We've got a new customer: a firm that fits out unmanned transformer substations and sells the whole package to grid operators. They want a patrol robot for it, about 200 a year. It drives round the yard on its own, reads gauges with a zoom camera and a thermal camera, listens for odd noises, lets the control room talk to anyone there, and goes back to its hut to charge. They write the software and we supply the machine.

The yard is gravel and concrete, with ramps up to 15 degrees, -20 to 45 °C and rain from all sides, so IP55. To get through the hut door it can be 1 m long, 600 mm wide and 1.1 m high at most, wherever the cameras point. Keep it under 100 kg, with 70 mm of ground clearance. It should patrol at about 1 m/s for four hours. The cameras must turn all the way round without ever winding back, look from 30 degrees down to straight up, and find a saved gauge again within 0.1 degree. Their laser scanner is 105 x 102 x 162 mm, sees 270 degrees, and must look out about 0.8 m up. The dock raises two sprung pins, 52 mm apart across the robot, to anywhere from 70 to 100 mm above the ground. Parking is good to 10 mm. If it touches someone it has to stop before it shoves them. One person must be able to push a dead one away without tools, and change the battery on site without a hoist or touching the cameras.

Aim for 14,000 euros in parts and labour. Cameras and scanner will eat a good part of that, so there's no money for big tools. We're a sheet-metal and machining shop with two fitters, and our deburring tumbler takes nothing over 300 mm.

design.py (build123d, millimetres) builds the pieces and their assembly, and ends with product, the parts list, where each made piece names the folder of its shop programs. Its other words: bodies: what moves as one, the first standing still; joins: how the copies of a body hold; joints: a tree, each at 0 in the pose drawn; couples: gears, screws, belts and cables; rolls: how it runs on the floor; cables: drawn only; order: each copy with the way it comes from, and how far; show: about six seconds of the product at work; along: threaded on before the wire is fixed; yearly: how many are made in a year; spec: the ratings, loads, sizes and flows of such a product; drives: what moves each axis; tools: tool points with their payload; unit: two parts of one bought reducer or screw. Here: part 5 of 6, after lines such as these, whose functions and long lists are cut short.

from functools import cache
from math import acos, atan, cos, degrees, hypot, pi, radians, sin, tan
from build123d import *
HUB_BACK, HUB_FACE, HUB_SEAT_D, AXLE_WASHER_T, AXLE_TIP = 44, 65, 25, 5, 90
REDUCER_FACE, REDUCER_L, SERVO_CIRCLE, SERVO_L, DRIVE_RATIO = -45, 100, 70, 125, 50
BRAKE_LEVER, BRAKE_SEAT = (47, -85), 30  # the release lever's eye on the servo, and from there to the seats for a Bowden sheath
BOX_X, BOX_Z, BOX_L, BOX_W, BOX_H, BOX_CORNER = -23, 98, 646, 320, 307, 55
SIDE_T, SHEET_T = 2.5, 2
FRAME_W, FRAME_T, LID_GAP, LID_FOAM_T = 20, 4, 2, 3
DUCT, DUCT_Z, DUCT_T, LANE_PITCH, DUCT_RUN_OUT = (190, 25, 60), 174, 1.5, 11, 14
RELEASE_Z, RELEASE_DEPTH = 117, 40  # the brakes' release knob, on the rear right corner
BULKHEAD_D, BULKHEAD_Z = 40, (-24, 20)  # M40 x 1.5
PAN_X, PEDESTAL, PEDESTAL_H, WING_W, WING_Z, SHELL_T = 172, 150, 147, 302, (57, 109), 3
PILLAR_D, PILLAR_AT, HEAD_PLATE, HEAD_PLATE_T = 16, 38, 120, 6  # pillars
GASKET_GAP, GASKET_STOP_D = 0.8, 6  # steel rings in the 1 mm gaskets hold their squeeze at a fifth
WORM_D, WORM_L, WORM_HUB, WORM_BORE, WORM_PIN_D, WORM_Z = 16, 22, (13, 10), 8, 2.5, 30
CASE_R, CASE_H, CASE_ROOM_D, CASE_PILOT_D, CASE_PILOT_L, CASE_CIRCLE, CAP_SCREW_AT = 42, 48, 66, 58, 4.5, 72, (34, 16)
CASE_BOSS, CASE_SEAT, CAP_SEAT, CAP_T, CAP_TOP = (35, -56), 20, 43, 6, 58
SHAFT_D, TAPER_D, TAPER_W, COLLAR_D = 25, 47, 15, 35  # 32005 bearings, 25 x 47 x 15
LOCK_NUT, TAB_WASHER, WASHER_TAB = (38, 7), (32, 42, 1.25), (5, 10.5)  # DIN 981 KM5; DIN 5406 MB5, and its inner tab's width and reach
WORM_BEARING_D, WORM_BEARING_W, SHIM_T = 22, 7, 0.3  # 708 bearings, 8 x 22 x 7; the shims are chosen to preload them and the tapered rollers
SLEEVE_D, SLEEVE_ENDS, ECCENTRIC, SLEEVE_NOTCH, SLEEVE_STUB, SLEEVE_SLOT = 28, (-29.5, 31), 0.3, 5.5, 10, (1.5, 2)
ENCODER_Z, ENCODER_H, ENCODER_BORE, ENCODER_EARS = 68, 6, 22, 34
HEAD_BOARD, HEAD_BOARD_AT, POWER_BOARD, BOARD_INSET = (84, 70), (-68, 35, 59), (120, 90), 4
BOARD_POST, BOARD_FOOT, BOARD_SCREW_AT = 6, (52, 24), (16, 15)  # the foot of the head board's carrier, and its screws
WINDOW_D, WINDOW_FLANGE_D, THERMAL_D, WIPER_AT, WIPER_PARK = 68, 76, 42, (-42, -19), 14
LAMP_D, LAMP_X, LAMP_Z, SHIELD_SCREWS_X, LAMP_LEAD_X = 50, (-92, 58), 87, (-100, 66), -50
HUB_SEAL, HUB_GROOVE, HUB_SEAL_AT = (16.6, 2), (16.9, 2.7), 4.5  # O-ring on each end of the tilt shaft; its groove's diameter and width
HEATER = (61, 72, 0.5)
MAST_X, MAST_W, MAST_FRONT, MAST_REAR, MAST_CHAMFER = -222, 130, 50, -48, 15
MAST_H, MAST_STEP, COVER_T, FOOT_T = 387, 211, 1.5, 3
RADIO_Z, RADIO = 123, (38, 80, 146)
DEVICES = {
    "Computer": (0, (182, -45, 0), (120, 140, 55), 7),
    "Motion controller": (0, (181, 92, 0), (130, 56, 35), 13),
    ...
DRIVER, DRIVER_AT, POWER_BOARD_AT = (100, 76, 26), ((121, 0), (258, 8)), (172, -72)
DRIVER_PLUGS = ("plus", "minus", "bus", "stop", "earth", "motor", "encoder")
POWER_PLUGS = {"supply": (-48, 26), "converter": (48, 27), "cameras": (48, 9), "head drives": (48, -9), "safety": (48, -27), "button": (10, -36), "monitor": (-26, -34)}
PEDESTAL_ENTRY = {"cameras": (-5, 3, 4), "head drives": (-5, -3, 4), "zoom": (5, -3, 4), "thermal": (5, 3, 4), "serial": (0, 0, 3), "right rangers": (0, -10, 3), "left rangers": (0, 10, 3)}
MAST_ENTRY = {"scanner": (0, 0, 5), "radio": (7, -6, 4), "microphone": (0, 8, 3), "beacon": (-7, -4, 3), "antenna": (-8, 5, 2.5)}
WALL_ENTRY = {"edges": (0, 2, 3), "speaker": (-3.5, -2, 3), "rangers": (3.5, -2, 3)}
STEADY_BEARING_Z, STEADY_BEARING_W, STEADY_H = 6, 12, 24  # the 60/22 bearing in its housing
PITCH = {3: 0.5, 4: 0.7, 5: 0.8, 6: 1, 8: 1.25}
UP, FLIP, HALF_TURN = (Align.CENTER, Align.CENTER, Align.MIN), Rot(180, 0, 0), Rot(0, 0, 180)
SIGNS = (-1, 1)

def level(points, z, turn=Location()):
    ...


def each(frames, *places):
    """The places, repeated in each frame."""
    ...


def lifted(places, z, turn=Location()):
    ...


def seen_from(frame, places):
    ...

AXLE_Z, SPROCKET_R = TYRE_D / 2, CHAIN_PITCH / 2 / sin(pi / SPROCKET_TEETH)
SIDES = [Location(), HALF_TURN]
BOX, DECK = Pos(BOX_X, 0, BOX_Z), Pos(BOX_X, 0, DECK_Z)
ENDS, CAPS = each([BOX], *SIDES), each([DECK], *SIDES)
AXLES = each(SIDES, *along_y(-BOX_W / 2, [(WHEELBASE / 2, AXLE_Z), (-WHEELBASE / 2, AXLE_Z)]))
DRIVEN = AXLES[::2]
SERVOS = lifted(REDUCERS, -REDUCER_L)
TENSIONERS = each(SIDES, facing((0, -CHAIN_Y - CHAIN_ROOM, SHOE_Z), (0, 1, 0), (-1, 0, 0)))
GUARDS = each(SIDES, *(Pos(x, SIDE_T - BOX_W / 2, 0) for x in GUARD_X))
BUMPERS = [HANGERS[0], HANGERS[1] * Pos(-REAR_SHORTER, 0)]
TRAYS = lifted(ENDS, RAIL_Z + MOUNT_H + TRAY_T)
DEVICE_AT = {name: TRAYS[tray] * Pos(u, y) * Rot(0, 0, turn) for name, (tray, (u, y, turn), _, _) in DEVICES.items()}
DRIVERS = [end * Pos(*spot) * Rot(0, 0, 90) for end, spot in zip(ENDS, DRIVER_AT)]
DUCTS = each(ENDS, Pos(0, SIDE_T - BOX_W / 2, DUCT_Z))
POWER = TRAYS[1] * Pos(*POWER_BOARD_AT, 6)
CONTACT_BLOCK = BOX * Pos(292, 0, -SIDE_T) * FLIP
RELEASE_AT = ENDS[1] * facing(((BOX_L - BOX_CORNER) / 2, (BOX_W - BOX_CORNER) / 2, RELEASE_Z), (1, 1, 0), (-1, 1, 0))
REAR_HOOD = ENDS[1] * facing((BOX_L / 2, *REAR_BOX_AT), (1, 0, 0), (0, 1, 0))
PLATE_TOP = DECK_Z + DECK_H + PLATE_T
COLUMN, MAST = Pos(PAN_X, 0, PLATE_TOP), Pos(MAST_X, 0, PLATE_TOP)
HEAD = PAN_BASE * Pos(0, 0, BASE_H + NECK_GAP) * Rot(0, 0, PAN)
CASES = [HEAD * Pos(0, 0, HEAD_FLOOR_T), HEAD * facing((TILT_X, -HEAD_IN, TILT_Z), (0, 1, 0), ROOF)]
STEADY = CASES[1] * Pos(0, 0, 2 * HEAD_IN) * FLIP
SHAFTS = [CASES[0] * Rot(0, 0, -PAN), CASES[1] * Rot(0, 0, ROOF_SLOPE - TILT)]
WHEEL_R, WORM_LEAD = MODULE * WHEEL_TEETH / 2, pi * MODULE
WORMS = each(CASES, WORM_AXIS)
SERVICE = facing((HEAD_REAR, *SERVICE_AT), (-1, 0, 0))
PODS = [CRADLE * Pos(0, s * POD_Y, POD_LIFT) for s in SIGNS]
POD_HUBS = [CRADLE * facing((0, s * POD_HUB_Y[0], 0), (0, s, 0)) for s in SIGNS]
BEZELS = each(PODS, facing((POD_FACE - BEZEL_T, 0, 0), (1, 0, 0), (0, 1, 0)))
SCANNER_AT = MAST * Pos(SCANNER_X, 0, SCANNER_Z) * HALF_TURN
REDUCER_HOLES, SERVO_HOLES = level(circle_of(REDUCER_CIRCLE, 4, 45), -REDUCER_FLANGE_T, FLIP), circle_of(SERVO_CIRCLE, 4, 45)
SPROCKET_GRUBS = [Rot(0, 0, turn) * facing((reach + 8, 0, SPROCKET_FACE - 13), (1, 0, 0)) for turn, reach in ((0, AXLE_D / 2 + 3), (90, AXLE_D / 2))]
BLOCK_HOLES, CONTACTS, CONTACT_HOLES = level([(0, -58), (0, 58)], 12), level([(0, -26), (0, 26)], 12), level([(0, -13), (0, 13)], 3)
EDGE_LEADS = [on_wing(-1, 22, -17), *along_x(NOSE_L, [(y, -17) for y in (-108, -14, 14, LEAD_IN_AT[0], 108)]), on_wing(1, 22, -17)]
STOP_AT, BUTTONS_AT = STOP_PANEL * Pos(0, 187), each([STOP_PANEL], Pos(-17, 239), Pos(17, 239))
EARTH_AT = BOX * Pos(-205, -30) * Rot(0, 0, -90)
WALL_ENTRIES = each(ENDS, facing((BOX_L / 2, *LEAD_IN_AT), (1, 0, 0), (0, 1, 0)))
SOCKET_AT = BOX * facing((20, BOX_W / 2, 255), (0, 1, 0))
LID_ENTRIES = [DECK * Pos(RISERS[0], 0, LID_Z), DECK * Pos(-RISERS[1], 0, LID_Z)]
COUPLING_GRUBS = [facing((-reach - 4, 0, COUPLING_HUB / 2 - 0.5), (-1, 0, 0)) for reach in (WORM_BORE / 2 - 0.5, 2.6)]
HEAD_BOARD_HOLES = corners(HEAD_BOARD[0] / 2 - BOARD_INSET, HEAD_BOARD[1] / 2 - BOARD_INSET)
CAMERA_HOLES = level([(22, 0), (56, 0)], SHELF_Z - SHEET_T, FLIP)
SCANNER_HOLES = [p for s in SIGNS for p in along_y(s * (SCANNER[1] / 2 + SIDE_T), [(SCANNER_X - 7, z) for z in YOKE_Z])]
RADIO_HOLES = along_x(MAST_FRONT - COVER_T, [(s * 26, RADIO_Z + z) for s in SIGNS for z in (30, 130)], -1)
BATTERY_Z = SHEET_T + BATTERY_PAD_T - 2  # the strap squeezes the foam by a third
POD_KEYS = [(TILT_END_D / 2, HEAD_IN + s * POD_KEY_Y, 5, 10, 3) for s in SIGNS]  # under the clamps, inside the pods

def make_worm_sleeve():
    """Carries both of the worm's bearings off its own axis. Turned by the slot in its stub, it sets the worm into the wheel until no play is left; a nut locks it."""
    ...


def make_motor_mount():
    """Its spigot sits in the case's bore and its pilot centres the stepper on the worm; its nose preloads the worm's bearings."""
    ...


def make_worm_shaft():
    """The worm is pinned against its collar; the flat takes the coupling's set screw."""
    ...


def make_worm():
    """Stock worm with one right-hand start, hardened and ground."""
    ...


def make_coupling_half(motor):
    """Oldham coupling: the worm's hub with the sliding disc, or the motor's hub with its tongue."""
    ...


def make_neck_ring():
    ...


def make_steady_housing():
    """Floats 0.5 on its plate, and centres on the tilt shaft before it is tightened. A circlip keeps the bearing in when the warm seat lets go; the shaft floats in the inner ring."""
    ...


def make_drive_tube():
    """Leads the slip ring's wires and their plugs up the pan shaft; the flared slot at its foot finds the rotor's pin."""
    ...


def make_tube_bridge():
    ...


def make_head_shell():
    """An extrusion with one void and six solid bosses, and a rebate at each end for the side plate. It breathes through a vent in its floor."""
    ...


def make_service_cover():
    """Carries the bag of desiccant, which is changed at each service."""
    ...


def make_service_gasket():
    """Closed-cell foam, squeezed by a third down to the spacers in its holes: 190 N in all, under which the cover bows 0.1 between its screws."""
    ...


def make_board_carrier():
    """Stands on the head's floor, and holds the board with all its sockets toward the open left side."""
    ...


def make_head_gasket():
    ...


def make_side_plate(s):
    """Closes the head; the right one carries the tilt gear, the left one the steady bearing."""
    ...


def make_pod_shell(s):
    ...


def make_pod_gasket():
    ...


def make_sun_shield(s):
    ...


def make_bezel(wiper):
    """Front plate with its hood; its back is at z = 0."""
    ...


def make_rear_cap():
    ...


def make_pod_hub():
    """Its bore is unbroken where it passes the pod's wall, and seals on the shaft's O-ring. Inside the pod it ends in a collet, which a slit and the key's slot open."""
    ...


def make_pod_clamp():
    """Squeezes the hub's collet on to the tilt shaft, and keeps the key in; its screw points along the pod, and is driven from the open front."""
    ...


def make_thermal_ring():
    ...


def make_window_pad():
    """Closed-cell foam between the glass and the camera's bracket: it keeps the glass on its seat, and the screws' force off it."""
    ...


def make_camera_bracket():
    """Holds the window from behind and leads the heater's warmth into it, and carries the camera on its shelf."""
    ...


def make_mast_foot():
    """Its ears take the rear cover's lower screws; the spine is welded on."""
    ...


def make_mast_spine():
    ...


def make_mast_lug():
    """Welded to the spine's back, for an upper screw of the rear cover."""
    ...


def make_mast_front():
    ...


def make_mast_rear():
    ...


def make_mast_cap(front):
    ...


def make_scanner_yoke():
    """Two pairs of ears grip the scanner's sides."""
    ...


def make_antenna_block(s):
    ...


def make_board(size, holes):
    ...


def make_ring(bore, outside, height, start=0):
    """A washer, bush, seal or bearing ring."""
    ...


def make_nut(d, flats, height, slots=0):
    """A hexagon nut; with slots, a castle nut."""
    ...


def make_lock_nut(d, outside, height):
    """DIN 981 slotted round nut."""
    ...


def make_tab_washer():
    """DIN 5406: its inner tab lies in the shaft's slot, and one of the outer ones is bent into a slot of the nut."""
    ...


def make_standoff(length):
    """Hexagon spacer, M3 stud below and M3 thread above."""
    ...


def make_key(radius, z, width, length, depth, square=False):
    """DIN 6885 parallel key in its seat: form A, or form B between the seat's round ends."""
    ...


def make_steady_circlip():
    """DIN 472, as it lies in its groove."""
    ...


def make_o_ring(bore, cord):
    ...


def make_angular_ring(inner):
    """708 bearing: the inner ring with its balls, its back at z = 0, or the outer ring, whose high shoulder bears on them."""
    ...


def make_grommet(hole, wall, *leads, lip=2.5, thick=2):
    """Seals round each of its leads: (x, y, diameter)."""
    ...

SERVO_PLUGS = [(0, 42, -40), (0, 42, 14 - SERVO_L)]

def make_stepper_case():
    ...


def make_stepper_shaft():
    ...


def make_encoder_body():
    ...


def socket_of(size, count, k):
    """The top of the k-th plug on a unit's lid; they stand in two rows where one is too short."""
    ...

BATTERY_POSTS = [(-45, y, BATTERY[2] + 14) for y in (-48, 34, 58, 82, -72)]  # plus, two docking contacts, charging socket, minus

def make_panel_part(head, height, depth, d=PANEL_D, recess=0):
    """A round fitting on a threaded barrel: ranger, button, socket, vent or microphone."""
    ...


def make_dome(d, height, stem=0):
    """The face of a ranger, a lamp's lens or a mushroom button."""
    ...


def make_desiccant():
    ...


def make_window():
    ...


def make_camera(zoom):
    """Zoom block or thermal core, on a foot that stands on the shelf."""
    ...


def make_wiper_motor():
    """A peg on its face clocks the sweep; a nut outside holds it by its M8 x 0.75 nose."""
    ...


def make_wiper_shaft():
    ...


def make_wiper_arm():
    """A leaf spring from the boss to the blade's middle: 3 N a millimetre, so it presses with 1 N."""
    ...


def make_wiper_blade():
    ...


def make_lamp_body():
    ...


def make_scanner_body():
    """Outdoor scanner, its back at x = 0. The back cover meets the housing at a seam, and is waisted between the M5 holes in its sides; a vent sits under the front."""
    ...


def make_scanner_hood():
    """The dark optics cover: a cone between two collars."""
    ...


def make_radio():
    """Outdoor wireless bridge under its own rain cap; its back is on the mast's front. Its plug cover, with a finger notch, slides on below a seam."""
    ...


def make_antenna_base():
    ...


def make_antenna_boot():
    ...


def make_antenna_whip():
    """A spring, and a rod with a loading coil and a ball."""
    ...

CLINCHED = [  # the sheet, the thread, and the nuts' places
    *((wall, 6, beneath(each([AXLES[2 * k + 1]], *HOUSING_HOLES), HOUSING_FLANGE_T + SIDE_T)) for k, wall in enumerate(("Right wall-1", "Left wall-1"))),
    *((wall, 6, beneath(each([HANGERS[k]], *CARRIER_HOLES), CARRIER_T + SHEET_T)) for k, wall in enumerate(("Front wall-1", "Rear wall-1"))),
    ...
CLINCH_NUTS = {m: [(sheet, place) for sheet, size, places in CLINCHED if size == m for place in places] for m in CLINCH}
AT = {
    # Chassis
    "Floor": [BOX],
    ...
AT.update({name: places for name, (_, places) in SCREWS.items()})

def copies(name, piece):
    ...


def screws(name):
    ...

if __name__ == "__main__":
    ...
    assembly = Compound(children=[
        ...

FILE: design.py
        *copies("Tab washer", make_tab_washer()),  # Tab washer
        *copies("Lock nut", make_lock_nut(SHAFT_D, *LOCK_NUT)),  # Lock nut
        *copies("Worm", make_worm()),  # Worm
        *copies("Worm shaft", make_worm_shaft()),  # Worm shaft
        *copies("Worm pin", make_ring(1.5, WORM_PIN_D, 12)),  # Worm pin
        *copies("Worm sleeve", make_worm_sleeve()),  # Worm sleeve
        *copies("Sleeve nut", make_nut(8, 13, 4)),  # Sleeve nut
        *copies("Worm bearing outer", make_angular_ring(False)),  # Worm bearing outer
        *copies("Worm bearing inner", make_angular_ring(True)),  # Worm bearing inner
        *copies("Worm shim", make_ring(16, WORM_BEARING_D, SHIM_T)),  # Worm shim
        *copies("Worm coupling", make_coupling_half(False)),  # Worm coupling
        *copies("Motor coupling", make_coupling_half(True)),  # Motor coupling
        *copies("Motor mount", make_motor_mount()),  # Motor mount
        *copies("Stepper case", make_stepper_case()),  # Stepper case
        *copies("Stepper shaft", make_stepper_shaft()),  # Stepper shaft
        *copies("Encoder post", make_standoff(ENCODER_Z - CASE_H - CAP_T)),  # Encoder post
        *copies("Encoder body", make_encoder_body()),  # Encoder body
        *copies("Encoder ring", make_ring(ENCODER_BORE, 30, ENCODER_H - 0.5)),  # Encoder ring
        *copies("Head shell", make_head_shell()),  # Head shell
        *copies("Head gasket", make_head_gasket()),  # Head gasket
        *copies("Gasket stop", make_ring(4.2, GASKET_STOP_D, GASKET_GAP)),  # Gasket stop
        *copies("Right plate", make_side_plate(-1)),  # Right plate
        *copies("Left plate", make_side_plate(1)),  # Left plate
        *copies("Neck ring", make_neck_ring()),  # Neck ring
        *copies("Service cover", make_service_cover()),  # Service cover
        *copies("Service gasket", make_service_gasket()),  # Service gasket
        *copies("Service spacer", make_ring(4.3, 9, LID_GAP)),  # Service spacer
        *copies("Desiccant", make_desiccant()),  # Desiccant
        *copies("Drive tube", make_drive_tube()),  # Drive tube
        *copies("Tube bridge", make_tube_bridge()),  # Tube bridge
        *copies("Steady housing", make_steady_housing()),  # Steady housing
        *copies("Steady bearing outer", make_ring(29.6, 44, STEADY_BEARING_W)),  # Steady bearing outer
        *copies("Steady bearing inner", make_ring(ENCODER_BORE, 29, STEADY_BEARING_W)),  # Steady bearing inner
        *copies("Steady circlip", make_steady_circlip()),  # Steady circlip
        *copies("Steady seal", make_ring(ENCODER_BORE, 35.2, 7)),  # Steady seal
        *copies("Board carrier", make_board_carrier()),  # Board carrier
        *copies("Head board", make_board(HEAD_BOARD, HEAD_BOARD_HOLES)),  # Head board
        *copies("Head board post", make_standoff(BOARD_POST)),  # Head board post
        *copies("Pod key", make_key(*POD_KEYS[0])),  # Pod key
        *copies("Hub seal", make_o_ring(*HUB_SEAL)),  # Hub seal
        *copies("Pod hub", make_pod_hub()),  # Pod hub
        *copies("Pod clamp", make_pod_clamp()),  # Pod clamp
        *copies("Right pod shell", make_pod_shell(-1)),  # Right pod shell
        *copies("Left pod shell", make_pod_shell(1)),  # Left pod shell
        *copies("Pod gasket", make_pod_gasket()),  # Pod gasket
        *copies("Right shield", make_sun_shield(-1)),  # Right shield
        *copies("Left shield", make_sun_shield(1)),  # Left shield
        *copies("Right bezel", make_bezel(True)),  # Right bezel
        *copies("Left bezel", make_bezel(False)),  # Left bezel
        *copies("Rear cap", make_rear_cap()),  # Rear cap
        *copies("Window seal", make_o_ring(WINDOW_D - 0.4, 2)),  # Window seal
        *copies("Window", make_window()),  # Window
        *copies("Window pad", make_window_pad()),  # Window pad
        *copies("Thermal ring", make_thermal_ring()),  # Thermal ring
        *copies("Thermal window", make_ring(0, THERMAL_D + 4, 3)),  # Thermal window
        *copies("Camera bracket", make_camera_bracket()),  # Camera bracket
        *copies("Window heater", make_ring(*HEATER)),  # Window heater
        *copies("Zoom camera", make_camera(True)),  # Zoom camera
        *copies("Thermal camera", make_camera(False)),  # Thermal camera
        *copies("Wiper motor", make_wiper_motor()),  # Wiper motor
        *copies("Wiper seal", make_ring(8, 13, 1)),  # Wiper seal
        *copies("Wiper nut", make_nut(8, 11, 3)),  # Wiper nut
        *copies("Wiper shaft", make_wiper_shaft()),  # Wiper shaft
        *copies("Wiper arm", make_wiper_arm()),  # Wiper arm
        *copies("Wiper blade", make_wiper_blade()),  # Wiper blade
        *copies("Lamp bush", make_ring(2.5, 7.1, 4.5)),  # Lamp bush
        *copies("Lamp", make_lamp_body()),  # Lamp
        *copies("Lamp lens", make_dome(LAMP_D - 6, 3.5)),  # Lamp lens
        *copies("Mast foot", make_mast_foot()),  # Mast foot
        *copies("Mast spine", make_mast_spine()),  # Mast spine
        *copies("Mast lug", make_mast_lug()),  # Mast lug
        *copies("Mast front", make_mast_front()),  # Mast front
        *copies("Mast rear", make_mast_rear()),  # Mast rear
        *copies("Mast top", make_mast_cap(True)),  # Mast top
        *copies("Mast step", make_mast_cap(False)),  # Mast step
        *copies("Scanner yoke", make_scanner_yoke()),  # Scanner yoke
        *copies("Mast grommet", make_grommet(24, SHEET_T + SIDE_T, (0, 0, 5))),  # Mast grommet
        *copies("Scanner", make_scanner_body()),  # Scanner
        *copies("Scanner hood", make_scanner_hood()),  # Scanner hood
        *copies("Radio", make_radio()),  # Radio
        *copies("Microphone", make_panel_part(15, 3, 14, 12, 5)),  # Microphone
        *copies("Beacon", make_panel_part(36, 10, 24)),  # Beacon
        *copies("Beacon lens", make_dome(36, 18)),  # Beacon lens
        *copies("Antenna grommet", make_grommet(7, COVER_T + SHEET_T, (0, 0, 2.5), lip=0.6)),  # Antenna grommet
        *copies("Right antenna block", make_antenna_block(-1)),  # Right antenna block
        *copies("Left antenna block", make_antenna_block(1)),  # Left antenna block
        *copies("Antenna base", make_antenna_base()),  # Antenna base
        *copies("Antenna boot", make_antenna_boot()),  # Antenna boot
        *copies("Antenna whip", make_antenna_whip()),  # Antenna whip
        *screws("Housing screw"),  # Housing screw
        *screws("Wheel stud"),  # Wheel stud
        *screws("Reducer screw"),  # Reducer screw
        *screws("Servo screw"),  # Servo screw
        *screws("Sprocket set screw"),  # Sprocket set screw
        *screws("Block screw"),  # Block screw
        *screws("Contact screw"),  # Contact screw
        *screws("Tray screw"),  # Tray screw
        *screws("Unit screw"),  # Unit screw
        *screws("Power board screw"),  # Power board screw
        *screws("Strap screw"),  # Strap screw
        *screws("Rear box screw"),  # Rear box screw
        *screws("Carrier screw"),  # Carrier screw
        *screws("Tip screw"),  # Tip screw
        *screws("Nose screw"),  # Nose screw
        *screws("Speaker screw"),  # Speaker screw
        *screws("Lid screw"),  # Lid screw
        *screws("Filter screw"),  # Filter screw
        *screws("Deck screw"),  # Deck screw
        *screws("Deck box screw"),  # Deck box screw
        *screws("Box top screw"),  # Box top screw
        *screws("Handle screw"),  # Handle screw
        *screws("Plate screw"),  # Plate screw
        *screws("Pillar screw"),  # Pillar screw
        *screws("Pedestal screw"),  # Pedestal screw
        *screws("Base bolt"),  # Base bolt
        *screws("Base cover screw"),  # Base cover screw
        *screws("Slip ring screw"),  # Slip ring screw
        *screws("Pan shaft screw"),  # Pan shaft screw
        *screws("Gear cap screw"),  # Gear cap screw
        *screws("Mount screw"),  # Mount screw
        *screws("Stepper screw"),  # Stepper screw
        *screws("Coupling set screw"),  # Coupling set screw
        *screws("Pan encoder screw"),  # Pan encoder screw
        *screws("Tilt encoder screw"),  # Tilt encoder screw
        *screws("Neck screw"),  # Neck screw
        *screws("Case screw"),  # Case screw
        *screws("Steady screw"),  # Steady screw
        *screws("Side plate screw"),  # Side plate screw
        *screws("Head board screw"),  # Head board screw
        *screws("Board carrier screw"),  # Board carrier screw
        *screws("Service screw"),  # Service screw
        *screws("Pod hub screw"),  # Pod hub screw
        *screws("Pod clamp screw"),  # Pod clamp screw
        *screws("Bezel screw"),  # Bezel screw
        *screws("Rear cap screw"),  # Rear cap screw
        *screws("Clamp screw"),  # Clamp screw
        *screws("Wiper set screw"),  # Wiper set screw
        *screws("Camera screw"),  # Camera screw
        *screws("Lamp screw"),  # Lamp screw
        *screws("Shield screw"),  # Shield screw
        *screws("Foot screw"),  # Foot screw
        *screws("Mast screw"),  # Mast screw
        *screws("Antenna block screw"),  # Antenna block screw
        *screws("Yoke screw"),  # Yoke screw
        *screws("Scanner screw"),  # Scanner screw
        *screws("Radio screw"),  # Radio screw
    ])

# ---------------------------------------------------------------- product

STEEL, SHEET, ALLOY, PROFILE, FOAM = "mild steel S235", "aluminium 5052-H32", "aluminium 6061-T6", "aluminium 6063-T6", "foam"
BLACK, BLUE, PALE, WHITE, ZINC, RUBBER = "#1b1b1d paint", "#3b68ac paint", "#d7d9d4 paint", "#eef0f4 paint", "zinc steel", "black rubber"
ANODISED = "#202023 anodised"
REDUCER = "planetary reducer 80 mm 50:1, 110 N m, square flange, hollow keyed output 25"
SERVO = "brushless servo motor 24 V 400 W 1.27 N m 3000 rpm with encoder and 0.8 N m spring-applied brake with Bowden release lever"
RELEASE = "spring-return pull control 22 mm with two Bowden cables and a break contact 24 V 3 A"
STEPPER_MOTOR = "stepper motor NEMA 23 24 V 1.5 A 0.55 N m"
WIPER_MOTOR, WIPER_ARM = "geared DC motor 16 mm 24 V 1 W 0.3 N m with sealed shaft, locating peg and end switches 80 degrees apart", "leaf-sprung wiper arm 60, pressing with 1 N, with blade"
TAPER, STEADY_BEARING = "tapered roller bearing 32005 X, 25 x 47 x 15", "ball bearing 60/22-2RS, 22 x 44 x 12"
WORM_BEARING = "angular contact ball bearing 708, 8 x 22 x 7"
ENCODER, SLIP_RING = "absolute ring encoder 5 V 14 bit, bore 22", "capsule slip ring 22 mm, 18 gold ways of 2 A, with potted stator, drive pin and plugs"
STOP_SWITCH, RANGER = "emergency stop switch 22 mm, two break contacts 24 V 3 A", "ultrasonic ranger 10 to 30 V 0.3 W"
LAMP, BEACON_LAMP = "LED spot lamp 24 V 10 W", "green LED beacon 24 V 1 W"
LASER_SCANNER, ANTENNA = "outdoor laser scanner 270 degrees 20 m, 24 V 10 W", "spring-base whip antenna 2.4 GHz, 163 high"


def xyz(place, *point):
    return [round(v, 3) for v in (place * Pos(*point)).position]


def way(place, *direction):
    return [round(v, 5) for v in (place * Pos(*direction)).position - place.position]


def thread(male, d, place, length, pitch=None):
    return {"male": male, "d": d, "pitch": pitch or PITCH[d], "from": xyz(place, 0, 0, 0), "to": xyz(place, 0, 0, -length)}


def barrel(d, length):
    return thread(True, d, Location(), length, 1.5)


def made(folder, material, finish, threads=None):
    return {"folder": folder, "material": material, "finish": finish, **({"threads": threads} if threads else {})}


def bought(what, finish, grams, threads=None, **more):
    return {"bought": what, "finish": finish, "grams": grams, **({"threads": threads} if threads else {}), **more}


def standoff(length):
    return bought(f"hexagon spacer M3 x {length}, male and female", "brass", round(0.2 * length, 1), [thread(True, 3, Location(), 4), thread(False, 3, Pos(0, 0, length), min(length - 0.6, 7))])


AXLE_THREAD = [thread(True, 14, Pos(0, 0, AXLE_TIP), AXLE_TIP - HUB_FACE - 2, 1.5)]
LOCK_THREAD = thread(True, SHAFT_D, Pos(0, 0, ENCODER_Z), ENCODER_Z - CAP_TOP + 0.5, 1.5)
SLEEVE_THREAD = thread(True, 8, Pos(0, 0, SLEEVE_ENDS[1] + SLEEVE_STUB), SLEEVE_STUB - 2.5)
REDUCER_THREADS = [thread(False, 5, p, 12) for p in level(SERVO_HOLES, -REDUCER_L, FLIP)]
SPROCKET_THREADS = [thread(False, 6, p, 8) for p in SPROCKET_GRUBS]
COUPLING_THREADS = [[thread(False, 3, p, 3.4)] for p in COUPLING_GRUBS]
CAMERA_THREADS = [thread(False, 4, p, 9) for p in lifted(CAMERA_HOLES, -SHEET_T)]
SCANNER_THREADS = [thread(False, 5, p, 10) for p in lifted(seen_from(SCANNER_AT, each([MAST], *SCANNER_HOLES)), -SIDE_T)]
RADIO_THREADS = [thread(False, 4, p, 9) for p in lifted(each([Pos(-MAST_FRONT, 0, -RADIO_Z)], *RADIO_HOLES), -COVER_T)]


def named(*names, part=(0, 1)):
    """The copies of these pieces; part (k, n) takes the k-th of n equal shares of each. A name with a number is that copy."""
    k, n = part
    return [copy for name in names for copy in ([f"{name}-{i + 1}" for i in range(k * len(AT[name]) // n, (k + 1) * len(AT[name]) // n)] if name in AT else [name])]


def some(name, *numbers):
    return [f"{name}-{k}" for k in numbers]


def place_of(copy):
    name, _, number = copy.rpartition("-")
    return AT[name][int(number) - 1]


def nuts_of(sheet):
    return [f"Clinch nut M{m}-{k + 1}" for m, nuts in CLINCH_NUTS.items() for k, (host, _) in enumerate(nuts) if host == sheet]


def pairs(first, second, how):
    """Joins the copies of one list to those of another, in equal shares."""
    return [[a, second[k * len(second) // len(first)], how] for k, a in enumerate(first)]


def put(names, direction=(0, 0, 1), travel=40, **more):
    """Steps that bring copies in from a direction of their own; those that come the same way share a step."""
    batches = {}
    for copy in named(*([names] if isinstance(names, str) else names)):
        batches.setdefault(tuple(way(place_of(copy), *direction)), []).append(copy)
    return [{"put": batch, "from": list(heading), "travel": travel, **more} for heading, batch in batches.items()]


def moved_in(names, frame, *moves):
    return [{"put": names, "path": [way(frame, *move) for move in moves]}]


def built(name, steps, frame, *moves):
    """A group that is built on the bench, and then brought in."""
    return [{"group": name, "steps": steps}, *moved_in(["@" + name], frame, *moves)]


DOWN, X, Y = (0, 0, -1), (1, 0, 0), (0, 1, 0)
WORLD, WHEEL_NAMES = Location(), ("right front wheel", "right rear wheel", "left rear wheel", "left front wheel")
FLOOR_STUDS = named("Tensioner stud", "Driver stud", "Earth stud")
AXLE_NAMES = ("Driven axle-1", "Chained axle-1", "Driven axle-2", "Chained axle-2")


def with_nuts(sheet):
    return [*put(sheet), *put(nuts_of(sheet), travel=22)]


def gearmotor(k):
    """Screwed together on the bench; the axle unit's spigot then centres it, and its screws draw it to the wall."""
    mine = lambda *names: named(*names, part=(k, 2))
    steps = [*put(mine("Reducer bell")), *put(mine("Reducer case", "Reducer output", "Reducer input"), DOWN), *put(mine("Reducer screw"), travel=30), *put(mine("Servo case", "Servo shaft"), DOWN), *put(mine("Servo screw"), travel=18)]
    return built(f"gearmotor {k + 1}", steps, DRIVEN[k], (0, 0, -22), (0, 330, 0))


def axle_unit(k):
    """No press force passes the balls. The outboard bearing goes on first, with the axle's collar on the anvil; a tube on its outer ring then presses both into the bare housing.
    The inboard bearing follows under a sleeve that bears on both its rings, with the collar and the outboard outer ring on a stepped anvil; the greased seal comes last."""
    mine = lambda *names: named(*names, part=(k, 4))
    bearing = lambda j: named("Axle bearing outer", "Axle bearing inner", part=(2 * k + j, 8))
    shaft = [*put([AXLE_NAMES[k]]), *put(bearing(1), DOWN, 130)]
    steps = [*put(mine("Axle housing")), *built(f"axle shaft {k + 1}", shaft, AXLES[k], (0, 0, 150)), *put(bearing(0), DOWN, 110), *put(mine("Axle seal"), travel=65), *put(mine("Axle spacer"), DOWN, 90),
             *put(mine("Sprocket key"), X), *put(mine("Sprocket"), DOWN, 90), *put(mine("Circlip"), DOWN, 70), *put(mine("Sprocket set screw"), travel=15),
             *put(mine("Hub key") + some("Reducer key", k // 2 + 1) * (k % 2 == 0), X)]
    return [*built(f"axle {k + 1}", steps, AXLES[k], (0, 0, 110)), *put(mine("Housing screw"))]


def tensioner(k):
    mine = lambda *names: named(*names, part=(k, 2))
    steps = [*put(mine("Tensioner bracket")), *put(mine("Tensioner nut")), *put(mine("Tensioner sleeve")), *put(mine("Tensioner shoe")), *put(mine("Tensioner washer")), *put(mine("Tensioner bolt"))]
    return [*built(f"tensioner {k + 1}", steps, TENSIONERS[k], (0, 30, 0), (0, 0, 60), (0, 300, 0)), *moved_in(mine("Tensioner foot nut"), TENSIONERS[k], (0, 90, 0), (0, 0, 70), (0, 300, 0))]


def guards():
    """Each goes down between the cross rails, along the wall and on to its studs; the one at the chained axle first."""
    steps = []
    for k, aside in ((1, 12), (3, 12), (0, 34), (2, 34)):
        along = (GUARDS[k].inverse() * BOX).position.X
        steps += moved_in([f"Chain guard-{k + 1}"], GUARDS[k], (0, aside, 0), (along, 0, 0), (0, 40 - aside, 0), (0, 0, 230))
    return [*steps, *(step for k, s in enumerate(SIGNS) for step in moved_in(named("Guard nut", part=(k, 2)), WORLD, (0, -20 * s, 0), (30, 0, 0), (0, 0, 230)))]


def wheel(k):
    mine = lambda *names: named(*names, part=(k, 4))
    steps = [*put(mine("Hub")), *put(mine("Wheel stud")), *put(mine("Inner rim"), DOWN, 60), *put(mine("Tyre"), travel=90), *put(mine("Outer rim"), travel=60),
             *moved_in(mine("Tube valve"), AT["Tube valve"][k], (0, 0, 6), (0, -40, 0)), *put(mine("Wheel washer")), *put(mine("Wheel nut"))]
    return [*built(f"wheel {k + 1}", steps, AXLES[k], (0, 0, 90)), *put(mine("Axle washer")), *put(mine("Castle nut")), {"put": mine("Split pin"), "in_place": "opened"}]


def bumper(k):
    mine = lambda *names: named(*names, part=(k, 2))
    steps = [*with_nuts(("Front carrier-1", "Rear carrier-1")[k]), *put(mine("Middle edge")), *put(mine("Wing edge")), *put(mine("Tip screw"))]
    if k == 0:
        nose = [*put("Nose"), *put(some("Ranger", 1, 2) + some("Ranger face", 1, 2)), *put(some("Panel nut", 5, 6), travel=22), *put("Nose block", Y)]
        steps += [*put("Speaker"), *put("Speaker screw"), *built("nose", nose, WORLD, (0, 0, 60)), *put("Nose screw")]
    return [*built(f"bumper {k + 1}", steps, BUMPERS[k], (80, 0, 0)), *put(mine("Carrier screw"))]


def tray(k):
    units = [name for name in DEVICES if DEVICES[name][0] == k]
    fixings = [copy for copy in named("Unit screw") if (place_of(copy).position.X < BOX_X) == k]
    steps = [*with_nuts(("Front tray-1", "Rear tray-1")[k]), *put(units), *put(fixings)]
    if k:
        steps += [*put("Power board post"), *put("Power board"), *put("Power board screw")]
    return [*put(named("Rubber mount", part=(k, 2))), *built(f"tray {k + 1}", steps, TRAYS[k], (0, 0, 5), (-40, 0, 0), (0, 0, 170)), *moved_in(named("Tray screw", part=(k, 2)), TRAYS[k], (0, 0, 100), (-20, 0, 0), (0, 0, 100))]


def gear_case(k):
    """The worm is screwed in along the wheel's throat; the sleeve is set last, with the motor turning."""
    mine = lambda *names: named(*names, part=(k, 2))
    taper, ball = (lambda j, rings=rings: named(*rings, part=(2 * k + j, 4)) for rings in (("Bearing cup", "Bearing cone"), ("Worm bearing outer", "Worm bearing inner")))
    grubs, spacers = mine("Coupling set screw"), mine("Cone spacer")
    sleeve = [*put(mine("Worm sleeve")), *put(ball(1), DOWN, 70)]
    worm = [*put(mine("Worm shaft")), *put(mine("Worm"), DOWN, 60), *put(mine("Worm pin"), travel=20), *put(ball(0), travel=25), *put(mine("Worm coupling"), travel=15), *put(grubs[:1], travel=10)]
    motor = [*put(mine("Stepper case", "Stepper shaft")), *put(mine("Motor coupling"), travel=15), *put(grubs[1:], travel=10)]
    cap = [*put(mine("Gear cap")), *put(taper(1), DOWN)]
    return [*put(mine("Gear case")), *built(f"sleeve {k + 1}", sleeve, WORMS[k], (0, 0, -90)), *put(mine("Sleeve nut"), travel=15), *put(taper(0), DOWN), *put(mine("Case seal"), DOWN),
            *put(("Pan shaft", "Tilt shaft")[k], DOWN, (90, 190)[k]), *put(spacers[:1], travel=160), *moved_in(mine("Wheel key"), SHAFTS[k], (8, 0, 0), (0, 0, 160)), *put(mine("Worm wheel"), travel=160), *put(mine("Wheel shim"), travel=140), *put(spacers[1:], travel=140),
            {"group": f"worm {k + 1}", "steps": worm}, {"put": [f"@worm {k + 1}"], "from": way(WORMS[k], *DOWN), "travel": 75, "lead": round(WORM_LEAD, 5), "at": xyz(WORMS[k], 0, 0, 0)},
            *built(f"gear cap {k + 1}", cap, CASES[k], (0, 0, 140)), *put(mine("Gear cap screw")), *moved_in(mine("Tab washer"), SHAFTS[k], (0, 0, 10.4), (0.8, 0, 0), (0, 0, 110)), *put(mine("Lock nut"), travel=120),
            *put(mine("Worm shim"), DOWN), *put(mine("Motor mount")), *put(mine("Mount screw")),
            *built(f"motor {k + 1}", motor, WORMS[k], (0, 0, -40)), *put(mine("Stepper screw"), travel=16), *put(mine("Encoder post")), *put(mine("Encoder body", "Encoder ring"), travel=120)]


def pod(k):
    mine, side = lambda *names: named(*names, part=(k, 2)), ("Right", "Left")[k]
    shell = [*put(f"{side} pod shell"), *put(mine("Pod hub"), DOWN), *put(mine("Pod hub screw")),
             *put("Lamp bush") * (k == 0), *put(f"{side} shield"), *([{"put": named("Lamp", "Lamp lens"), "from": way(PODS[0], 0, 0, 1), "travel": 30}, *put("Lamp screw")] if k == 0 else put("Shield screw"))]
    # The O-ring is greased with silicone and stretched on to the window, and enters the bezel with it, down the lead-in.
    pane = [*(put("Window") if k == 0 else [*put("Thermal ring"), *put("Thermal window", DOWN)]), *put(mine("Window seal"))]
    wiper = [*put(["Wiper motor", "Wiper shaft"], DOWN), *put("Wiper seal"), *put("Wiper nut"), *put(["Wiper arm", "Wiper blade"]), *put("Wiper set screw", travel=8)] if k == 0 else []
    front = [*put(f"{side} bezel"), *built(f"{side.lower()} window", pane, BEZELS[k], (0, 0, -30)), *put("Window pad", DOWN) * (k == 0), *put(mine("Camera bracket"), DOWN), *put(mine("Clamp screw")), *put(mine("Window heater"), travel=80), *wiper, *put(("Zoom camera", "Thermal camera")[k], (-1, 0, 0), 100), *put(mine("Camera screw"))]
    # Key and clamp go in through the pod's open front. The leads end in plugs in the pod, with slack enough to draw the bezel out with its camera.
    return [*put(mine("Hub seal"), travel=28), *built(f"{side.lower()} pod", shell, POD_HUBS[k], (0, 0, 40)), *put(mine("Pod key"), X, 90),
            *moved_in(mine("Pod clamp"), POD_HUBS[k], (0, 0, 16), (160, 0, 0)), *put(mine("Pod clamp screw"), travel=120),
            *put(some("Pod gasket", 2 * k + 1, 2 * k + 2)), *put(named("Gasket stop")[12 + 8 * k:20 + 8 * k]), *built(f"{side.lower()} camera", front, BEZELS[k], (0, 0, 120)), *put(mine("Bezel screw")), *put(mine("Rear cap")), *put(mine("Rear cap screw"))]


def head():
    pan = [*gear_case(0), *built("drive tube", [*put("Tube bridge"), *put("Drive tube", DOWN)], CASES[0], (0, 0, 120)), *put("Pan encoder screw")]
    right = [*put("Right plate"), *built("tilt gear", [*gear_case(1), *put("Tilt encoder screw")], CASES[1], (0, 0, 60)), *put("Case screw")]
    steady = [*put("Steady housing"), *put(["Steady bearing outer", "Steady bearing inner"]), *put("Steady circlip"), *put("Steady seal", DOWN)]
    left = [*put("Left plate"), *built("steady", steady, STEADY, (0, 0, 30)), *put("Steady screw")]
    board = [*put("Board carrier"), *put(nuts_of("Board carrier-1"), travel=6), *put("Head board post"), *put("Head board"), *put("Head board screw")]
    plate = [*put("Head plate"), *put("Pillar", DOWN), *put(named("Pillar screw", part=(0, 2))), *put(["Slip ring body", "Slip ring rotor"]), *put("Slip ring screw")]
    side = lambda k: [*put([f"Head gasket-{k + 1}"], (0, 0, -SIGNS[k])), *put(named("Gasket stop")[6 * k:6 * k + 6])]
    return [
        *put("Head shell"), *put("Vent seal-2"), *put("Vent-2"), *put("Small panel nut-6", travel=12), *built("pan gear", pan, HEAD, (0, 0, 42), (0, 180, 0)), *put("Neck ring", DOWN), *put("Neck screw"),
        # The pods' leads are drawn into the tilt shaft on the bench, and come in with it. Motors and encoders get their leads before the board goes in.
        *side(0), *built("right plate", right, HEAD, (0, -200, 0)), *put(named("Side plate screw", part=(0, 2))), *built("board", board, HEAD, (0, 60, 0)), *put("Board carrier screw"),
        # The slip ring's plugs go up the drive tube; the base cover goes on once its pin is seen in the slot.
        *put("Pan base", DOWN, 60), *put("Pan shaft screw"), *put("Base seal", DOWN), *built("head plate", plate, WORLD, (0, 0, -60)), *put("Base nut", (0, -1, 0), 25), *put("Base bolt"), *put("Base cover"), *put("Base cover screw"),
        # All eleven leads are plugged into the board through the open left side, and the head is tried; only then is it closed.
        # The steady screws are tightened only once both plates are on the shell
        *side(1), *built("left plate", left, HEAD, (0, 60, 0)), *put(named("Side plate screw", part=(1, 2))), *pod(0), *pod(1),
        *put("Service gasket"), *put("Service spacer"), *built("service cover", [*put("Service cover"), *put("Desiccant")], HEAD * SERVICE, (0, 0, 30)), *put("Service screw"),
    ]


def pedestal():
    return [*built("head", head(), WORLD, (0, 0, 60)), *put("Pedestal plate", DOWN), *put(named("Pillar screw", part=(1, 2)))]


def mast():
    front = [*put("Mast front"), *put("Mast top"), *put("Radio", X), *put("Radio screw"), *put("Microphone"), *put(["Small panel nut-2"])]
    rear = [*put("Mast rear"), *put("Mast step"), *put(["Beacon", "Beacon lens"]), *put(["Panel nut-11"])]
    lugs = [step for k in (1, 2) for step in built(f"mast lug {k}", with_nuts(f"Mast lug-{k}"), WORLD, (-40, 0, 0))]
    steps = [*built("mast spine", [*with_nuts("Mast foot-1"), *built("spine", with_nuts("Mast spine-1"), WORLD, (0, 0, 50)), *lugs], WORLD, (0, 0, 30)), *put("Foot screw"), *built("mast rear", rear, WORLD, (-70, 0, 0)), *built("mast front", front, WORLD, (0, 0, 6), (62, 0, 0), (0, 0, 400)),
             *put("Mast screw"), *put("Antenna grommet"), *put("Scanner yoke", (-1, 0, 0)), *put("Yoke screw"), *put("Mast grommet"), *put(["Scanner", "Scanner hood"], X), *put("Scanner screw")]
    for k, side in enumerate(("Right", "Left")):
        steps += built(f"{side.lower()} antenna", [*put(f"{side} antenna block"), *antenna(k)], WORLD, (0, 30 * SIGNS[k], 0))
    return [*steps, *put("Antenna block screw")]


def antenna(k):
    return [*put(named("Antenna base", "Antenna boot", "Antenna whip", part=(k, 3))), *put(some("Small panel nut", k + 3), travel=14)]

def order():
    sides = [built(wall.lower(), [*with_nuts(f"{wall}-1"), *put(named("Guard stud", part=(k, 2)), DOWN, 20)], SIDES[k], (0, -40, 0)) for k, wall in enumerate(("Right wall", "Left wall"))]
    rails = [step for k in (1, 2) for step in built(f"cross rail {k}", with_nuts(f"Cross rail-{k}"), WORLD, (0, 40, 0))]
    ledge = lambda k: built(f"ledge {k + 1}", with_nuts(f"Ledge-{k + 1}"), ENDS[k], (-40, 0, 0))
    ends = [step for k, wall in enumerate(("Front wall", "Rear wall")) for step in built(wall.lower(), [*with_nuts(f"{wall}-1"), *ledge(k)], ENDS[k], (40, 0, 0))]
    bridges = [step for k in (1, 2) for step in built(f"bridge {k}", with_nuts(f"Bridge-{k}"), WORLD, (0, 0, 70))]
    lid = [*with_nuts("Lid-1"), *put(["Coaming-1"]), *put(["Coaming-2"]), *put("Bridge web", Y), *bridges,
           *moved_in(["Lid connector-1"], CAPS[0], (0, 0, 26), (90, 0, 0)), *moved_in(["Lid connector-2"], CAPS[1], (0, 0, 26), (90, 0, 0)), *put("Connector nut"), *put(["Filter fan", "Outlet filter"], DOWN), *put("Filter screw")]
    contacts = [*put("Contact block"), *put("Charging contact"), *put("Contact screw")]
    front_shell = [*put("Pedestal front"), *put("Pedestal insert"), *put(some("Ranger", 3, 4, 5, 6) + some("Ranger face", 3, 4, 5, 6)), *put(some("Panel nut", 7, 8, 9, 10))]
    return [
        *with_nuts("Floor-1"), *put(FLOOR_STUDS, DOWN, 20), *put("Battery tray"), *sides[0], *rails, *sides[1], *ends, *put("Top frame"),
        *put(["Front grommet", "Rear grommet", "Floor grommet"], DOWN, 15), *put("Earth lug"), *put("Earth nut"), *built("contacts", contacts, CONTACT_BLOCK, (0, 0, 30)), *put("Block screw"),
        *put("Vent seal-1"), *put("Vent-1"), *put(["Small panel nut-1"]), *built("rear box", [*put("Rear box"), *put("Rear box insert")], REAR_HOOD, (0, 0, 30)), *put("Rear box seal"), *put("Rear box screw"),
        *moved_in(["Servo driver-1"], WORLD, (0, 0, 20), (50, 0, 0), (0, 0, 330)), *moved_in(["Servo driver-2"], WORLD, (0, 0, 20), (50, 0, 0), (0, 0, 330)), *put("Driver nut"),
        *gearmotor(0), *gearmotor(1), *(step for k in range(4) for step in axle_unit(k)), *tensioner(0), *tensioner(1),
        {"put": named("Chain"), "in_place": "opened"},  # closed by its connecting link
        *guards(), *put(["Release control", "Release knob"], travel=50), *put(["Panel nut-12"], travel=42), *bumper(0), *bumper(1), *tray(0), *tray(1), *moved_in(["Cable duct-1"], ENDS[0], (0, 20, 0), (0, 0, 150)), *moved_in(["Cable duct-2"], ENDS[1], (0, 20, 0), (0, 0, 150)),
        *put(["Stop button", "Stop mushroom"], travel=60), *put(["Power button", "Reset button", "Charging socket"]), *put(some("Panel nut", 1, 2, 3, 4), travel=45),
        *(step for k in range(4) for step in wheel(k)), *put("Lid gasket"), *put("Lid spacer"), *built("lid", lid, WORLD, (0, 0, 50)), *put("Lid screw"), *put("Centre deck", travel=90),
        *put("Mast plate"), *put(named("Plate screw", part=(1, 2))), *mast(), *built("pedestal", pedestal(), WORLD, (0, 0, 40)), *put(named("Plate screw", part=(0, 2))),
        *built("pedestal front", front_shell, WORLD, (90, 0, 0)), *put("Pedestal rear", (-1, 0, 0), 90), *put("Pedestal screw", travel=100),
        # The caps slide on from the ends, and the battery goes through the hatch: both come off again with mast and head in place.
        *put("Deck cap", X, 240), *put("Deck screw"), *put("Handle"), *put("Handle screw"), *put(["Blanking plug", "Port grommet"]),
        *built("deck box", [*put("Deck box"), *put("Box top insert")], WORLD, (0, 30, 30)), *put("Deck box screw"), *built("deck antenna", [*put("Box top"), *antenna(2)], WORLD, (0, 0, 30)), *put("Box top screw"),
        *put("Battery pad", travel=340), *put("Battery", travel=330), *put("Battery strap", travel=200), *put("Strap screw", travel=300), *built("hatch", [*put("Hatch"), *put("Hatch rib", DOWN), *put("Hatch seal", DOWN), *put("Hatch plug")], WORLD, (0, 0, 50), (0, -400, 0)), *put("Knob"),
    ]


def bodies():
    turning = {}
    for k, name in enumerate(WHEEL_NAMES):
        turning[name] = [AXLE_NAMES[k], *named("Axle bearing inner", "Axle spacer", "Sprocket key", "Hub key", "Sprocket", "Sprocket set screw", "Circlip", "Hub", "Wheel stud", "Inner rim", "Outer rim", "Tyre", "Tube valve",
                                               "Wheel washer", "Wheel nut", "Axle washer", "Castle nut", "Split pin", part=(k, 4))]
    for k, side in enumerate(("right", "left")):
        turning[WHEEL_NAMES[2 * k]] += named("Reducer key", "Reducer output", part=(k, 2))
        turning[f"{side} rotor"] = named("Servo shaft", "Reducer input", part=(k, 2))
    for k, axis in enumerate(("pan", "tilt")):
        turning[f"{axis} worm"] = named("Worm", "Worm shaft", "Worm pin", "Worm bearing inner", "Worm coupling", "Motor coupling", "Coupling set screw", "Stepper shaft", part=(k, 2))
    turning["head"] = named("Gasket stop")[:12] + nuts_of("Board carrier-1") + named(
        "Head shell", "Head gasket", "Right plate", "Left plate", "Side plate screw", "Neck ring", "Neck screw", "Case screw", "Steady screw", "Worm shim", "Gear case", "Gear cap", "Gear cap screw", "Bearing cup", "Case seal",
        "Worm sleeve", "Sleeve nut", "Worm bearing outer", "Motor mount", "Mount screw", "Stepper case", "Stepper screw", "Encoder post", "Encoder body", "Pan encoder screw", "Tilt encoder screw",
        "Drive tube", "Tube bridge", "Slip ring rotor", "Steady housing", "Steady bearing outer", "Steady circlip", "Steady seal", "Board carrier", "Board carrier screw", "Head board", "Head board post", "Head board screw",
        "Service cover", "Service gasket", "Service spacer", "Service screw", "Desiccant", "Vent seal-2", "Vent-2", "Small panel nut-6")
    turning["pods"] = named("Gasket stop")[12:] + named("Bearing cone", "Wheel key", "Worm wheel", "Wheel shim", "Cone spacer", "Tab washer", "Lock nut", "Encoder ring", part=(1, 2)) + named(
        "Tilt shaft", "Steady bearing inner", "Pod key", "Hub seal", "Pod hub", "Pod hub screw", "Pod clamp", "Pod clamp screw", "Right pod shell", "Left pod shell", "Pod gasket", "Right shield", "Left shield", "Shield screw", "Lamp", "Lamp lens", "Lamp bush",
        "Lamp screw", "Right bezel", "Left bezel", "Bezel screw", "Rear cap", "Rear cap screw", "Window seal", "Window", "Window pad", "Thermal ring", "Thermal window", "Camera bracket", "Window heater", "Clamp screw", "Zoom camera",
        "Thermal camera", "Camera screw", "Wiper motor", "Wiper seal", "Wiper nut")
    turning["wiper"] = named("Wiper shaft", "Wiper arm", "Wiper blade", "Wiper set screw")
    return {"frame": ["Floor-1"], **turning}


def joins():
    sides, ends = named("Right wall", "Left wall"), named("Front wall", "Rear wall")
    return [
        # MIG seams close the steel box; TIG on aluminium
        *pairs([*sides, *ends, "Battery tray-1"], ["Floor-1"], "weld"), *pairs(sides + ends, ["Top frame-1"], "weld"), *([a, b, "weld"] for a in ends + named("Cross rail") for b in sides),
        *pairs(named("Ledge"), ends, "weld"), *pairs(named("Coaming", "Bridge", "Bridge web"), ["Lid-1"], "weld"), [*named("Coaming"), "weld"], *pairs(named("Bridge web"), named("Bridge"), "weld"),
        *pairs(named("Mast spine", "Mast top", "Mast step"), named("Mast foot", "Mast front", "Mast rear"), "weld"), *pairs(named("Mast lug"), ["Mast spine-1"], "weld"),
        *([nut, sheet, "press"] for sheet in dict.fromkeys(row[0] for row in CLINCHED) for nut in nuts_of(sheet)), *pairs(FLOOR_STUDS, ["Floor-1"], "press"), *pairs(named("Guard stud"), sides, "press"),
        *pairs(named("Rear box insert"), ["Rear box-1"], "press"), *pairs(named("Pedestal insert"), ["Pedestal front-1"], "press"), *pairs(named("Box top insert"), ["Deck box-1"], "press"),  # knurled, and melted in
        *pairs(named("Axle bearing outer"), named("Axle housing"), "press"), *pairs(named("Axle seal"), named("Axle housing"), "press"), *pairs(named("Axle bearing inner"), AXLE_NAMES, "press"),
        *pairs(named("Circlip"), AXLE_NAMES, "snap"), ["Steady circlip-1", "Steady housing-1", "snap"],
        *pairs(named("Hatch rib"), ["Hatch-1"], "glue"),  # two-part epoxy, in a jig: a weld would mark the hatch's face
        *pairs(named("Tube valve"), named("Outer rim"), "press"),  # the valve is part of the tube, and only passes through the rim
        *pairs(named("Front grommet", "Rear grommet"), ends, "snap"), *pairs(named("Cable duct"), sides, "glue"), *pairs(named("Blanking plug"), named("Deck cap"), "snap"), *pairs(named("Hatch plug"), ["Hatch-1"], "snap"),
        *pairs(named("Floor grommet"), ["Floor-1"], "snap"), ["Port grommet-1", "Deck cap-2", "snap"], *pairs(named("Mast grommet", "Antenna grommet"), ["Mast spine-1"], "snap"),
        *pairs(named("Middle edge"), named("Front carrier", "Rear carrier"), "glue"), *pairs(named("Wing edge"), named("Front carrier", "Rear carrier"), "glue"), *pairs(named("Nose block"), ["Nose-1"], "glue"),
        *pairs(named("Battery pad", "Hatch seal", "Thermal window", "Drive tube"), named("Battery tray", "Hatch", "Thermal ring", "Tube bridge"), "glue"),
        *pairs(named("Window heater"), named("Camera bracket"), "glue"), ["Desiccant-1", "Service cover-1", "glue"],
        *pairs(named("Bearing cup"), ["Gear case-1", "Gear cap-1", "Gear case-2", "Gear cap-2"], "press"), *pairs(named("Case seal"), named("Gear case"), "press"),
        *pairs(named("Worm bearing inner")[::2], named("Worm shaft"), "press"), *pairs(named("Worm pin"), named("Worm shaft"), "press"), *pairs(named("Encoder ring"), named("Pan shaft", "Tilt shaft"), "glue"),
        *pairs(named("Steady bearing outer", "Steady seal"), ["Steady housing-1"], "press"), ["Lamp bush-1", "Right pod shell-1", "press"],
        *pairs(named("Pod clamp"), named("Pod hub"), "clamp"), *pairs(named("Pod hub"), ["Tilt shaft-1"], "clamp"),
    ]


def hinge(name, on, moves, place, axis, **more):
    return {"name": name, "type": "hinge", "on": on, "moves": moves, "at": xyz(place, 0, 0, 0), "axis": way(place, *axis), **more}


def at(place, *point):
    return (place * Pos(*point)).position


def plug(name, k):
    """The top of a unit's k-th plug."""
    if name in DEVICES:
        return at(DEVICE_AT[name], *socket_of(*DEVICES[name][2:], k))
    if name == "Power board":
        return at(POWER, *POWER_PLUGS[k], 1.6)
    if name == "Battery":
        return at(BOX * Pos(0, 0, BATTERY_Z), *BATTERY_POSTS[k])
    side = name.startswith("Left")
    return at(SERVOS[side], *SERVO_PLUGS[k]) if name.endswith("servo") else at(DRIVERS[side], *socket_of(DRIVER, len(DRIVER_PLUGS), DRIVER_PLUGS.index(k)))


def rise(point, z):
    """From a plug straight up to a height."""
    return [point, Vector(point.X, point.Y, z)]


def fall(point, z):
    return rise(point, z)[::-1]


def span(start, end, z, *via):
    """Up from one plug, across at a height, and down to another."""
    return [*rise(start, z), *(Vector(x, y, z) for x, y in via), *fall(end, z)]


def within(frame, *points):
    return [at(frame, *point) for point in points]


def duct(side, lane, row):
    """Through one of the two lanes of a side's duct, from the rear to the front."""
    middle = at(DUCTS[side], 0, DUCT[1] / 2 + (0.5 - lane) * LANE_PITCH, DUCT[2] / 2 + (row - 2) * LANE_PITCH)
    return [middle + (s * (DUCT[0] / 2 + DUCT_RUN_OUT), 0, 0) for s in SIGNS]


def under_lid(name, z):
    """From a height up into the plug of a lid connector."""
    k = name in MAST_ENTRY
    return fall(at(LID_ENTRIES[k], *(PEDESTAL_ENTRY, MAST_ENTRY)[k][name][:2], BULKHEAD_Z[0]), z)


def over_lid(name, top):
    """From a lid connector up the pedestal or the mast."""
    k = name in MAST_ENTRY
    return rise(at(LID_ENTRIES[k], *(PEDESTAL_ENTRY, MAST_ENTRY)[k][name][:2], BULKHEAD_Z[1]), PLATE_TOP + top)


def down_to_driver(way_in, x, z, k):
    """Out of the duct, down beside the front tray and over the chain guard to the right driver."""
    _, y, top = way_in[1]
    return [way_in[0], (x, y, top), (x, y, z), *fall(plug("Right driver", k), z)]


def lead(d, route, bodies=("frame",), finish=RUBBER):
    """A cable along a polyline, its corners rounded to 3.5 diameters; where it crosses a joint, the last body takes the corners from the given one on."""
    points, (first, *crossing) = [Vector(p) for p in route], bodies
    ways = [(b - a).normalized() for a, b in zip(points, points[1:])]
    marks = [(0, points[0], ways[0])]
    for k, (before, after) in enumerate(zip(ways, ways[1:]), 1):
        setback = 3.5 * d * tan(radians(before.get_angle(after)) / 2)
        marks += [(k, points[k] - before * setback, before), (k, points[k] + after * setback, after)]
    marks.append((len(ways), points[-1], ways[-1]))
    body = lambda k: crossing[0] if crossing and k >= crossing[1] else first
    return {"d": d, "finish": finish, "through": [[body(k), [round(v, 2) for v in point], [round(v, 4) for v in heading]] for k, point, heading in marks]}


def power_cables():
    board, bar, contactor, converter, left = (lambda k, name=name: plug(name, k) for name in ("Power board", "Return bar", "Contactor", "Converter", "Left driver"))
    minus, plus = within(POWER * Pos(*POWER_PLUGS["supply"]), (-2.5, 0, 13.6), (2.5, 0, 13.6))
    contacts, socket, red = within(CONTACT_BLOCK, *(contact.position for contact in CONTACTS)), within(SOCKET_AT, (0, 0, -22), (0, 0, -60)), "#b3261e rubber"
    return [
        lead(9, span(plug("Battery", 0), plug("Main fuse", 0), 364), finish=red),
        lead(7, span(plug("Main fuse", 1), contactor(0), 352), finish=red),
        lead(4, span(plug("Main fuse", 2), plus, 314), finish=red),
        lead(6, [*rise(contactor(2), 348), (-168, -136, 348), (-164, -152, 306), *down_to_driver(duct(0, 1, 0), 98, 229, "plus")], finish=red),
        lead(6, span(contactor(1), left("plus"), 348, (-234, -14)), finish=red),
        lead(9, span(plug("Battery", 4), bar(0), 354)),
        lead(4, span(bar(1), minus, 318)),
        lead(6, span(bar(2), left("minus"), 308)),
        lead(6, [*rise(bar(3), 302), (-208, -42, 318), (-196, -126, 300), (-178, -136, 292), *down_to_driver(duct(0, 0, 0), 98, 238, "minus")]),
        *(lead(d, span(plug(f"{side} driver", k), plug(f"{side} servo", j), z)) for side in ("Right", "Left") for j, (k, d, z) in enumerate((("motor", 11, 246), ("encoder", 4, 232)))),
        lead(3, [*rise(left("earth"), 146), *within(EARTH_AT, (33, 0, 48), (33, 0, 2.4), (16, 0, 2.4))], finish="#3f9b3a rubber"),
        lead(5, span(board("converter"), converter(3), 340, (-274, -24)), finish=red),
        lead(4, [*rise(converter(0), 306), (-202, -124, 316), *duct(0, 0, 3), (102, -104, 338), *fall(plug("Computer", 0), 338)]),
        lead(4, [*rise(converter(1), 308), (-206, -126, 312), *duct(0, 1, 2), (206, -100, 324), *fall(plug("Ethernet switch", 0), 308)]),
        lead(4, [*rise(converter(2), 308), (-180, -130, 326), *duct(0, 0, 4), (94, -98, 330), *fall(plug("Motion controller", 0), 318)]),
        lead(4, [*rise(board("cameras"), 300), (-180, 116, 306), *duct(1, 0, 2), (118, 98, 324), *under_lid("cameras", 372)], finish=red),
        lead(4, span(board("head drives"), plug("Safety relay", 6), 354), finish=red),
        lead(4, [*rise(plug("Safety relay", 7), 356), (-162, -136, 332), *duct(0, 1, 4), (114, -110, 334), *under_lid("head drives", 370)], finish=red),
        *(lead(4, over_lid(name, PEDESTAL_H + HEAD_PLATE_T), finish=red) for name in ("cameras", "head drives")),
        lead(8, [*socket, *fall(plug("Battery", 3), socket[0].Z)], finish=red),
        *(lead(4, [*rise(contact, 116), (242, y, 180), (242, y, 345), *fall(plug("Battery", 2 - k), 345)], finish=red) for k, (contact, y) in enumerate(zip(contacts, (30, 16)))),
    ]


def stop_cables():
    relay, yellow, (x, y, _) = lambda k: plug("Safety relay", k), "#d9b81c rubber", WALL_ENTRY["edges"]
    way_out = lambda k: [*within(WALL_ENTRIES[k], (x, y, -22), (x, y, 20)), *within(BUMPERS[k] * EDGE_LEADS[4], (0, 0, -30), (0, 0, 0))]
    links = [lead(2.5, [*within(bumper * EDGE_LEADS[a], (0, 0, 0), (0, 0, -16)), *within(bumper * EDGE_LEADS[a + 1], (0, 0, -16), (0, 0, 0))], finish=yellow) for bumper in BUMPERS for a in (0, 2, 5)]
    return [
        lead(3, span(plug("Power board", "safety"), relay(2), 358), finish=yellow),
        lead(3, span(relay(0), plug("Contactor", 3), 350), finish=yellow),
        lead(3, span(relay(11), plug("Contactor", 4), 354), finish=yellow),
        lead(3, [*rise(relay(3), 354), (-258, 12, 330), *within(STOP_AT, (0, 0, -66), (0, 0, -42))], finish=yellow),
        lead(3, [*rise(relay(4), 344), (-258, -20, 362), *within(BUTTONS_AT[1], (0, 0, -48), (0, 0, -30))], finish=yellow),
        lead(3, [*rise(plug("Power board", "button"), 337), *within(BUTTONS_AT[0], (0, 0, -48), (0, 0, -30))]),
        lead(3, [*rise(relay(1), 354), (-160, -140, 318), *duct(0, 1, 3), (220, -58, 334), *fall(Vector(274, 18, 200), 316), *way_out(0)], finish=yellow),
        lead(3, [*rise(relay(5), 352), *fall(Vector(-320, -14, 200), 346), *way_out(1)], finish=yellow),
        lead(3, span(relay(8), plug("Left driver", "stop"), 350), finish=yellow),
        lead(3, [*rise(relay(10), 352), (-244, -126, 336), *down_to_driver(duct(0, 1, 1), 112, 247, "stop")], finish=yellow),
        lead(3, [*rise(relay(9), 364), (-212, -132, 328), *duct(0, 0, 2), (104, -80, 324), (122, -6, 328), *fall(plug("Motion controller", 3), 314)], finish=yellow),
        lead(3, [*rise(relay(13), 362), (-250, -116, 324), (-180, -136, 300), *duct(0, 0, 1), (106, -102, 334), (200, 40, 332), *fall(plug("Motion controller", 12), 332)], finish=yellow),  # back off
        lead(3, [*rise(relay(12), 360), *fall(Vector(-308, -4, 232), 360), *within(RELEASE_AT, (0, 7, -RELEASE_DEPTH - 22), (0, 7, -RELEASE_DEPTH))], finish=yellow),
        *links,
    ]


def release_cables():
    """Two Bowden cables from the release knob; the one to the right brake lies on the chain guards."""
    eye, station = BRAKE_LEVER
    start = lambda x: within(RELEASE_AT, (x, -3, -RELEASE_DEPTH), (x, -3, -RELEASE_DEPTH - 20))
    seat = lambda k, *reach: within(SERVOS[k], *((SIGNS[k] * x, eye, station) for x in reach))
    z = AXLE_Z + eye
    return [
        lead(5, [*start(4), (-226, -138, z), (84, -138, z), (122, -70, z), *seat(0, 66, BRAKE_SEAT)]),
        lead(5, [*start(-4), *seat(1, 70, BRAKE_SEAT)]),
        *(lead(1.5, seat(k, BRAKE_SEAT, 0), finish="steel") for k in range(2)),
    ]
